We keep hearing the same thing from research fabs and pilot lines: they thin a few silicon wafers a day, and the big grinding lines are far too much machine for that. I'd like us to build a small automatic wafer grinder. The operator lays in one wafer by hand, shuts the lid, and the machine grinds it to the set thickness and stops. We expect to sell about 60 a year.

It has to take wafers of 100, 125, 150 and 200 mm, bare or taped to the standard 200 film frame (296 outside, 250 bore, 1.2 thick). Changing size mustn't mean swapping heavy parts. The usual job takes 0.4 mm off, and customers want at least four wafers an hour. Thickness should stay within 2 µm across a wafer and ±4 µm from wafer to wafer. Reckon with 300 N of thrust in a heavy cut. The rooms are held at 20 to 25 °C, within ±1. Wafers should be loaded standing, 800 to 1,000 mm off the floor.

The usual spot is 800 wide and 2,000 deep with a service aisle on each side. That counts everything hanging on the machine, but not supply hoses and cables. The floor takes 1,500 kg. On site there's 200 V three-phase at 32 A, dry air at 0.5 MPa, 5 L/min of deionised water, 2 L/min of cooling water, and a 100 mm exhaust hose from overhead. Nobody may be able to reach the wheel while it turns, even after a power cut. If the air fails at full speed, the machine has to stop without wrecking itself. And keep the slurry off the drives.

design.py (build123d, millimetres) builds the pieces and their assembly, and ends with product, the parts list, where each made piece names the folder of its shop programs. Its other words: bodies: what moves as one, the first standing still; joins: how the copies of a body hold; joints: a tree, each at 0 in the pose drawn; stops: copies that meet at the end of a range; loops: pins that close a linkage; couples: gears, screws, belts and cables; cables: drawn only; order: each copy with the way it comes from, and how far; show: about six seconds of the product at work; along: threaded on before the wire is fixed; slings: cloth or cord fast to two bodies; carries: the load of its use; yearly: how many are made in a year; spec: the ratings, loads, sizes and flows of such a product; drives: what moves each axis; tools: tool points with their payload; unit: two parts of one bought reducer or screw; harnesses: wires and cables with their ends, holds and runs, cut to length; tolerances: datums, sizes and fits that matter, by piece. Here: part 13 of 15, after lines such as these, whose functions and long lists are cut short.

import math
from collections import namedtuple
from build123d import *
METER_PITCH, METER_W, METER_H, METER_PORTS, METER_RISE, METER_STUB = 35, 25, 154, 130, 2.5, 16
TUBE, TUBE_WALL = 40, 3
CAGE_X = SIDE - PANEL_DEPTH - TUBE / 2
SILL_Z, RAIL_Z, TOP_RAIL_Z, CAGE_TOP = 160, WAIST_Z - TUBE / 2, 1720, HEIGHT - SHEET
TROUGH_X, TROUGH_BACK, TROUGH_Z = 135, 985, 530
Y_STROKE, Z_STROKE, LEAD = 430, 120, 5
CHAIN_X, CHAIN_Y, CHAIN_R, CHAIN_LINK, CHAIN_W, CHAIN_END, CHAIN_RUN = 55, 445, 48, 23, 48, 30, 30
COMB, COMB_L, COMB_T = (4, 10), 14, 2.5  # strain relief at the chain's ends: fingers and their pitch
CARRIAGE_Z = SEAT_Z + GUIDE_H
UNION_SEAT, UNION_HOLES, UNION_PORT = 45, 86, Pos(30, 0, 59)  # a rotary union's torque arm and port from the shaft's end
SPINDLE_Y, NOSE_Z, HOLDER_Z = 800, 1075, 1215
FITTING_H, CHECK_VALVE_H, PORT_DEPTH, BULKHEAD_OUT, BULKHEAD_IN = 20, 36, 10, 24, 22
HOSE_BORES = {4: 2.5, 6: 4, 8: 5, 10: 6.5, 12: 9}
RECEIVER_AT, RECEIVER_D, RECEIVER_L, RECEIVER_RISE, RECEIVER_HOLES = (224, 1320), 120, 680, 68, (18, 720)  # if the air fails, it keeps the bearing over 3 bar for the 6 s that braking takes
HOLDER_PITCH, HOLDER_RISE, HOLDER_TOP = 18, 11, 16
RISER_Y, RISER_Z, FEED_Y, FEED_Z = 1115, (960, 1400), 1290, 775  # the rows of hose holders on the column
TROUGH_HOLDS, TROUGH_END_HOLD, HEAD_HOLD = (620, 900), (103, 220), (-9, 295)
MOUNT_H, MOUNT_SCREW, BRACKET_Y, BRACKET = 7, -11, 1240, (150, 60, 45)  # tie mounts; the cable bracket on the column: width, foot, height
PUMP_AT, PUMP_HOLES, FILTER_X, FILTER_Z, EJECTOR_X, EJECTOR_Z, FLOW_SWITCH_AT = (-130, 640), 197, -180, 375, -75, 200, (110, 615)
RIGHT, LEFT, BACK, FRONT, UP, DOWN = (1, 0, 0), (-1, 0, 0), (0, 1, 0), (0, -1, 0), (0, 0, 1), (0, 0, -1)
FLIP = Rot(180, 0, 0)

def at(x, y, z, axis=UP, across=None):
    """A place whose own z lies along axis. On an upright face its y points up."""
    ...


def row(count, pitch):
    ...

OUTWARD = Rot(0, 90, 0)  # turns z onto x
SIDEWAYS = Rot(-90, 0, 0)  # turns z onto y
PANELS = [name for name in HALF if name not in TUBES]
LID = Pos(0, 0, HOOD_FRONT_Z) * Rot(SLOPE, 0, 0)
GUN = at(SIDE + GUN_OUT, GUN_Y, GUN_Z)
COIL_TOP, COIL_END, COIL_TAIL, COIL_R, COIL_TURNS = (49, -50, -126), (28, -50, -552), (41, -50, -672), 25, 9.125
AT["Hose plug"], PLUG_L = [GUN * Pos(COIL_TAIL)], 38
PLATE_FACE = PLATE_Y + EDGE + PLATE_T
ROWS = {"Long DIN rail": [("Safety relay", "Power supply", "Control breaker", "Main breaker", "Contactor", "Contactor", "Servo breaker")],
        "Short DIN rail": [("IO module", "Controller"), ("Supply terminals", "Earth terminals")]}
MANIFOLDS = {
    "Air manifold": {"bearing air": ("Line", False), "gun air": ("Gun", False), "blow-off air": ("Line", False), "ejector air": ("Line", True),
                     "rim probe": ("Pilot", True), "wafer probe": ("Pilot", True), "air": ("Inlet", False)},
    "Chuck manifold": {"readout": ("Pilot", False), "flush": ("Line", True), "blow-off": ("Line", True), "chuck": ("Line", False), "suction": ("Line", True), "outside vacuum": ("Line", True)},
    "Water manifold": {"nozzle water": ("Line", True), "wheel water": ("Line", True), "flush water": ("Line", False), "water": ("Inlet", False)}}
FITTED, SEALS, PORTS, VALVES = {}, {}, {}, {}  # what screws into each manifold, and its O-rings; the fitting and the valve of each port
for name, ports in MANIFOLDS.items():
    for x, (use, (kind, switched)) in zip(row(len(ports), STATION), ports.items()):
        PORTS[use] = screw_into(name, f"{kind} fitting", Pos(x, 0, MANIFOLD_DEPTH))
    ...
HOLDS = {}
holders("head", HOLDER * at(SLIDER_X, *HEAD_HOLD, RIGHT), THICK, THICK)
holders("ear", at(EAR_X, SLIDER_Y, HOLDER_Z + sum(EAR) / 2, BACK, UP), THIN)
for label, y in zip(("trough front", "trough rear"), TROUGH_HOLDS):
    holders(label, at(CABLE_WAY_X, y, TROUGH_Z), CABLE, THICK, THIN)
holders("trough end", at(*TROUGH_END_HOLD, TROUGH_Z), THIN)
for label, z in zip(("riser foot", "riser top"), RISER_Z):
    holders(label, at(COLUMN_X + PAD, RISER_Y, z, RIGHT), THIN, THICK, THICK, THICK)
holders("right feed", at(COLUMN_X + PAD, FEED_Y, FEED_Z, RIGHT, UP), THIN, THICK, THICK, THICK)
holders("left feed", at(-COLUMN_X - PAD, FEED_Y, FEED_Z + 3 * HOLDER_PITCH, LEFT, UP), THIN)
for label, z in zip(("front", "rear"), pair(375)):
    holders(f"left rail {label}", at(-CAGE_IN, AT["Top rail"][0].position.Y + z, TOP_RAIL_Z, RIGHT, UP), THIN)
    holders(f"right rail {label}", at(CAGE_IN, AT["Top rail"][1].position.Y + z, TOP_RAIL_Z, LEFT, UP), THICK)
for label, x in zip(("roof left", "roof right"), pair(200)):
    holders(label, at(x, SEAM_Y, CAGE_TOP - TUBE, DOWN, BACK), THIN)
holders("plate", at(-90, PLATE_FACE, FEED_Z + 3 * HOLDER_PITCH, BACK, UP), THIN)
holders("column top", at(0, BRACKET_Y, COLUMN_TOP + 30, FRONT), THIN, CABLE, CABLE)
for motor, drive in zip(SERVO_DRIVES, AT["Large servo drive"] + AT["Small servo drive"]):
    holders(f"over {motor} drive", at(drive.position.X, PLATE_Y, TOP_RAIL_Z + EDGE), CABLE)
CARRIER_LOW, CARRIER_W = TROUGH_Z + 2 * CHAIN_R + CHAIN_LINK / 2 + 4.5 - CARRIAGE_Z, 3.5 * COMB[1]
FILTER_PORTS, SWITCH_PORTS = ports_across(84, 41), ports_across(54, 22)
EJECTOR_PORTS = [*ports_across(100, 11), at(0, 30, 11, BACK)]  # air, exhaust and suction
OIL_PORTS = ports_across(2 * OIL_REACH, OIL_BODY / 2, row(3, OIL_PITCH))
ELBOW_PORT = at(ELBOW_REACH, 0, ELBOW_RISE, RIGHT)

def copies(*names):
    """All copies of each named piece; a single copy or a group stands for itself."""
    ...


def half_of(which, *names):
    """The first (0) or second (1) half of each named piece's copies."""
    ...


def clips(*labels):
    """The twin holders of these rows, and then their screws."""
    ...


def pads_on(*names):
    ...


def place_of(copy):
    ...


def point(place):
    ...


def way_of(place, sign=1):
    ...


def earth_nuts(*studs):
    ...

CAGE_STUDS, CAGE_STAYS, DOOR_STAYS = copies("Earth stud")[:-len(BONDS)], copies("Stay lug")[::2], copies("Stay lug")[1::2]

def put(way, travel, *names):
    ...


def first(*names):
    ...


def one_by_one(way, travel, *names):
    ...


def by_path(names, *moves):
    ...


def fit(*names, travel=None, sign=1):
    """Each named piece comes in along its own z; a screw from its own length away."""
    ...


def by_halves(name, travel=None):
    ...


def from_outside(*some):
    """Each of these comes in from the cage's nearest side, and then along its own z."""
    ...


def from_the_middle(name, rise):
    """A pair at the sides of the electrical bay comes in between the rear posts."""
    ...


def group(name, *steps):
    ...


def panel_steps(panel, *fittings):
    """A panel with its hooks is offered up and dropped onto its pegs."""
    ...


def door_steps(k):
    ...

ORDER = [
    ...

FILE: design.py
    *fit("Lubricator"), *by_halves("Lubricator screw"), *[step for name in MANIFOLDS for step in (*group(name.lower(), first(name), fit(*SEALS[name], *FITTED[name])), *put(BACK, 40, f"@{name.lower()}"))],
    *fit("Manifold screw", "Vacuum ejector", "Ejector screw", "Filter regulator", "Flow switch", "Service screw", *clips("plate")),
    *fit("Spindle inverter", "Large servo drive", "Small servo drive", *copies("Drive screw")[:-6], "Long DIN rail", "Short DIN rail", "DIN rail screw"),
    *put(RIGHT, 400, *half_of(0, "Rail end clamp")), *one_by_one(RIGHT, 400, *{name: None for rows in ROWS.values() for names in rows for name in names}), *put(RIGHT, 400, *half_of(1, "Rail end clamp")),
    *fit("Rail clamp screw", travel=40), *fit("Level duct"), *from_the_middle("Upright duct", 130), *fit("Duct screw", "Board standoff", "Interface board", "Board screw"),
    *group("utilities", first("Utility plate"), fit("Drain stub-2", "Bulkhead union", "Small bulkhead union", "Bulkhead nut", *copies("Small bulkhead nut")[:3], travel=40)),
    *put(BACK, 50, "@utilities"),
    *group("isolator", first("Isolator plate"), fit("Isolator handle"), fit("Isolator", sign=-1), fit("Mains filter", *copies("Drive screw")[-6:-2])), *put(BACK, 80, "@isolator"),
    *fit("Utility plate screw", "Braking resistor", *copies("Drive screw")[-2:]), *from_outside(*earth_nuts(*CAGE_STUDS)),
    *put(BACK, 40, "Hose clip-1"), *put(FRONT, 40, "Hose clip-2"), {"put": ["Drain hose-1"], "in_place": "threaded"},
    # Hood, lid and fascia
    *group("lid", first("Rear lid leaf"), put(way_of(LID, -1), 20, "Fold hinge rear leaf", "Fold hinge front leaf"), fit("Front lid leaf"), put(way_of(LID), 20, "Lid hinge fixed leaf", "Lid hinge moving leaf"),
           fit("Window stud", *half_of(1, "Lid switch stud"))),
    *group("hood", first("Hood"), fit("Lid track", sign=-1), fit(*half_of(0, "Lid switch stud")), put(LEFT, 80, "Left hood cheek"), put(RIGHT, 80, "Right hood cheek"), fit("Hood nut", "Gun clip stud"),
           put(way_of(LID), 40, "@lid"), fit("Lid arm", sign=-1), fit("Guide pin"), put(BACK, 40, "Splash shield"), fit("Shield grommet", "Shield plug"),
           *[by_path(copies(*names), (100, 0, 0), (0, 0, -200)) for names in (["Lid lock stud"], ["Lid lock", "Lid lock bolt"], ["Lid lock nut"], ["Lid keeper"])], fit("Window gasket", "Window", sign=-1),
           fit("Window nut", "Lid handle", "Handle screw", "Lid switch", "Lid actuator", "Lid switch nut", "Gun clip", "Gun clip nut", *pads_on("Hood")),
           by_path(pads_on("Left hood cheek"), (0, 0, 5), (100, 0, 0), (0, 0, -50))),
    *put(UP, 100, "@hood"), *by_halves("Hood screw", TUBE + 6),
    *group("fascia", first("Fascia"), put(LEFT, 20, "Fascia cheek-1"), put(RIGHT, 20, "Fascia cheek-2"), fit("Fascia lug", "Recess stud"), fit("Meter recess", sign=-1), fit("Recess nut"),
           *[put(FRONT, 60, *half_of(k, "Flowmeter", "Flowmeter tube", "Flowmeter float", "Flowmeter knob")) for k in (0, 1)], fit("Flowmeter nut"),
           put(FRONT, 60, "Touch panel", "Touch glass"), put(FRONT, 60, "Vacuum readout", "Readout display"), put(BACK, 60, "Touch panel clamp", "Readout clamp"),
           fit("Stop legend"), put(FRONT, 60, "Stop switch", "Stop button"), *[put(FRONT, 60, *half_of(k, "Key switch", "Key")) for k in (0, 1)], fit("Power lamp", "Switch nut", "Lamp nut", *pads_on("Fascia"), travel=55)),
    *by_path("@fascia", (0, 0, 20), (0, -150, 0)), *fit("Fascia screw", travel=TUBE + 6), *fit("Level duct lid"), *from_the_middle("Upright duct lid", 80),
    # Doors, panels and roof; the upper back panel comes off once more, to tighten the exhaust sleeve's upper clip
    *one_by_one(UP, 200, "Exhaust sleeve", "Sleeve clip"), *door_steps(0), *door_steps(1),
    *[step for k in (1, 2) for step in group(f"hatch {k}", first(f"Front hatch-{k}"), fit(*half_of(k - 1, "Hatch stud")))],
    *[step for panel in PANELS[:6] for step in panel_steps(panel)],
    *panel_steps("Front panel", fit("Hatch backing", sign=-1), one_by_one(FRONT, 20, "@hatch 1", "@hatch 2"), fit("Hatch nut", "Panel key plug", "Key plug nut")),
    *panel_steps("Lower back panel"), *panel_steps("Upper back panel", fit("Cabinet fan", "Fan screw", "Vent filter")),
    *fit("Panel latch", travel=30), *fit("Latch screw"),
    *group("roof", first("Roof"), put(DOWN, 70, "Roof spigot"), fit("Spigot screw"), put(DOWN, 40, "Side roof seal", "Rear roof seal"),
           put(UP, 30, "Tower body", "Green lens", "Amber lens", "Red lens", "Tower cap"), fit("Tower nut")),
    *put(UP, 120, "@roof"), *fit("Roof screw"), *one_by_one(UP, 70, "Duct clip", "Exhaust duct"), *put(RIGHT, 40, "Air gun", "Coiled hose", "Hose plug"),
]

# ---------------------------------------------------------------- hoses and cables

Stop = namedtuple("Stop", "name place words nets", defaults=[()])  # an end or a hold of a run; its z lies along the run
PLUG_REACH = {"M12 power": 46, "M12": 40, "M17": 52, "M23": 64, "M8": 30, "D-sub": 34, "pluggable": 10, "ferrule": 5, "ring": 11, "spade": 12, "RJ45": 22, "JST XH": 2.8, "Micro-Fit": 8, "IDC": 4.5}
ANGLED = (20, 30)


def socket(copy, place=Location(), by="fitting", nets="", name=None, **more):
    """An end at this place of a copy. The stop lies where the free length begins."""
    mouth, stands = place_of(copy) * place, next((reach for kind, reach in PLUG_REACH.items() if by.startswith(kind)), 0)
    start = at(*(mouth * Pos(0, 0, ANGLED[0])).position + Vector(more["exit"]) * ANGLED[1], more["exit"]) if "exit" in more else mouth * Pos(0, 0, stands)
    return Stop(name or copy, start, {"on": copy, "by": by, "at": point(mouth), "out": way_of(mouth), **({} if by == "fitting" else {"row": way_of(mouth * OUTWARD)}), **more}, nets.split())


def held(label, slot):
    copy, place = HOLDS[label][slot]
    return Stop(label, place, {"by": copy, "at": point(place), "along": way_of(place)})


def tie(copy, place):
    return Stop(copy, place, {"tie": copy, "at": point(place), "along": way_of(place)})


def mounted(copy, d):
    """A tie round a bundle of this thickness on a mount or pad."""
    return tie(copy, place_of(copy) * Pos(0, 0, MOUNT_H + d / 2) * SIDEWAYS)


def to(x=None, y=None, z=None):
    """A corner of a run; what is left out stays as it was."""
    return x, y, z


def free_run(start, turns, end, radius):
    """Length and leading points from one stop by these corners to the next, which is met along its axis."""
    spots, axis = [start.position], Plane(end).z_dir
    for turn in turns:
        spots.append(Vector([old if new is None else new for old, new in zip(spots[-1], turn)]))
    spots += [end.position + axis * (spots[-1] - end.position).dot(axis), end.position]
    spots = [a for a, b in zip(spots, spots[1:]) if (b - a).length > 0.1] + spots[-1:]
    legs = [b - a for a, b in zip(spots, spots[1:])]
    room = [leg.length / (1 if k in (0, len(legs) - 1) else 2) for k, leg in enumerate(legs)]
    length, leads = sum(leg.length for leg in legs), []
    for k, (before, after) in enumerate(zip(legs, legs[1:])):
        angle = math.radians(before.get_angle(after))
        if angle > 0.01:
            reach = min(radius * math.tan(angle / 2), *room[k:k + 2])
            length -= reach * (2 - angle / math.tan(angle / 2))
            leads += [spots[k + 1] - before.normalized() * reach, spots[k + 1] + (after.normalized() - before.normalized()).normalized() * reach * math.tan(angle / 4), spots[k + 1] + after.normalized() * reach]
    leads = [lead for last, lead in zip([start.position, *leads], leads) if min((lead - last).length, (lead - end.position).length) > 3]
    return [math.ceil(length) if leads else round(length + 0.1, 1), *[[round(v, 1) for v in lead] for lead in leads]]


def harness(name, radius, way, style={}, **words):
    """A tree of runs. A way lists stops, corners and the words of the run that they stand in; a list in it is a branch from the stop before."""
    stops, runs = {}, []

    def lay(last, *items):
        turns, more = [], dict(style)
        stops[last.name] = last.words
        for item in items:
            if isinstance(item, Stop):
                via = [last.name, *free_run(last.place, turns, item.place, more.pop("radius", radius)), item.name]
                runs.append({"via": via, **more} if more else via)
                stops[item.name], last, turns, more = item.words, item, [], dict(style)
            elif isinstance(item, list):
                lay(last, *item)
            elif isinstance(item, dict):
                more |= item
            else:
                turns.append(item)

    lay(*way)
    ends = {key: stop for key, stop in stops.items() if "out" in stop or stop.get("by") == "strip"}
    return {"name": name, "ends": ends, "holds": {key: stop for key, stop in stops.items() if key not in ends}, "runs": runs, **words}


def line(name, kind, d, *way, after, radius=None, style={}, **more):
    """One hose or cable between two units."""
    return harness(name, radius or 8 * d, way, style, after=after, cables=[{"kind": kind, "d": d, "from": way[0].name, "to": way[-1].name, **more}])


def hose(name, d, *way, after="Utility plate-1", radius=None, stuff="PU"):
    return line(name, f"{stuff} hose {d}x{HOSE_BORES[d]}", d, *way, after=after, radius=radius)


def port(use):
    return socket(PORTS[use], Pos(0, 0, FITTING_H))


def outside(union):
    return socket(union, Pos(0, 0, BULKHEAD_OUT))


def inside(union):
    return socket(union, Pos(0, 0, -BULKHEAD_IN) * FLIP)


def up_the_column(slot):
    return held("right feed", slot), held("riser foot", slot), held("riser top", slot)


def to_the_spindle(slot, fitting):
    """From the column's top holder, in an arch that follows the head's stroke, to a fitting of the spindle."""
    head, end = held("head", 5 - slot), socket(f"Spindle fitting-{fitting}", Pos(0, 0, FITTING_H))
    return to(z=ARCH_Z + slot * HOLDER_PITCH), head, to(y=SPINDLE_Y, z=end.place.position.Z), end


def to_the_carriage(slot, finger, d):
    """Along the bed's trough, and through the drag chain."""
    x, reach = row(*COMB)[finger], CHAIN_END + COMB_L / 2
    return (held("trough rear", slot), held("trough front", slot), to(y=TROUGH_HOLDS[0] - 35), to(CHAIN_X + x, CHAIN_Y + reach + 35),
            tie("Drag chain-1", at(CHAIN_X + x, CHAIN_Y + reach, TROUGH_Z + 2 + 2 * COMB_T + d / 2, FRONT)), {"chain": True, "radius": 2 * CHAIN_R}, to(y=CHAIN_Y - Y_STROKE / 2 - CHAIN_RUN - CHAIN_R),
            tie("Chain carrier-1", at(CHAIN_X + x, CHAIN_Y - Y_STROKE / 2 + reach, CARRIAGE_Z + CARRIER_LOW - d / 2, FRONT)))


def flowmeter(k, height):
    return socket(f"Flowmeter-{k}", Pos(0, height * METER_PORTS / 2, -METER_STUB) * FLIP)


def oil_tube(axis, outlet, elbow, *turns):
    return hose(f"{axis} oil {elbow}", 4, socket(f"Oil distributor-{'YZ'.index(axis) + 1}", OIL_PORTS[outlet], after=f"{axis} housing screw-1"), *turns, socket(f"{axis} oil elbow-{elbow}", ELBOW_PORT),
                after=f"{axis} oil elbow-{elbow}", stuff="PA")


BAY = [PLATE_FACE + 103 + 14 * k for k in range(8)]  # the hoses behind the service plate cross each other in layers
FLOOR, ARCH_Z, ROTARY_PORT, FASCIA_ON = 4, 1630, UNION_PORT * OUTWARD * Pos(0, 0, 6), "Fascia screw-1"
HOSES = [
    # Air
    hose("Air supply", 10, inside("Bulkhead union-2"), to(y=BAY[6]), to(x=-CAGE_X, z=FILTER_Z), socket("Filter regulator-1", FILTER_PORTS[1])),
    hose("Clean air", 10, socket("Filter regulator-1", FILTER_PORTS[0]), to(x=-96), to(y=BAY[2]), port("air")),
    hose("Receiver air", 8, port("bearing air"), to(y=BAY[1]), held("right feed", 4), to(y=FEED_Y - 50), to(RECEIVER_AT[0], RISER_Y + 45), socket("Check valve-1", Pos(0, 0, CHECK_VALVE_H))),
    hose("Bearing air", 8, socket("Receiver fitting-1", Pos(0, 0, FITTING_H)), to(y=RISER_Y + 25), to(*HOLDS["riser top"][4][1].position - Vector(0, 0, 70)), held("riser top", 4), *to_the_spindle(4, 1), radius=170),
    hose("Gun air", 6, port("gun air"), to(y=BAY[4]), to(z=SILL_Z), to(x=-208, y=BAY[2]), to(z=FLOOR), to(-60, 1330), to(140, 250),
         to(GUN.position.X + COIL_TAIL[0], GUN.position.Y + COIL_TAIL[1]), socket("Hose plug-1", Pos(0, 0, -PLUG_L) * FLIP), stuff="blue PU", radius=100, after="Hose plug-1"),
    hose("Blow-off air", 8, port("blow-off air"), to(y=BAY[1]), port("blow-off")),
    hose("Ejector air", 8, port("ejector air"), to(y=BAY[0] + 5), to(z=EJECTOR_Z), socket("Vacuum ejector-1", EJECTOR_PORTS[0])),
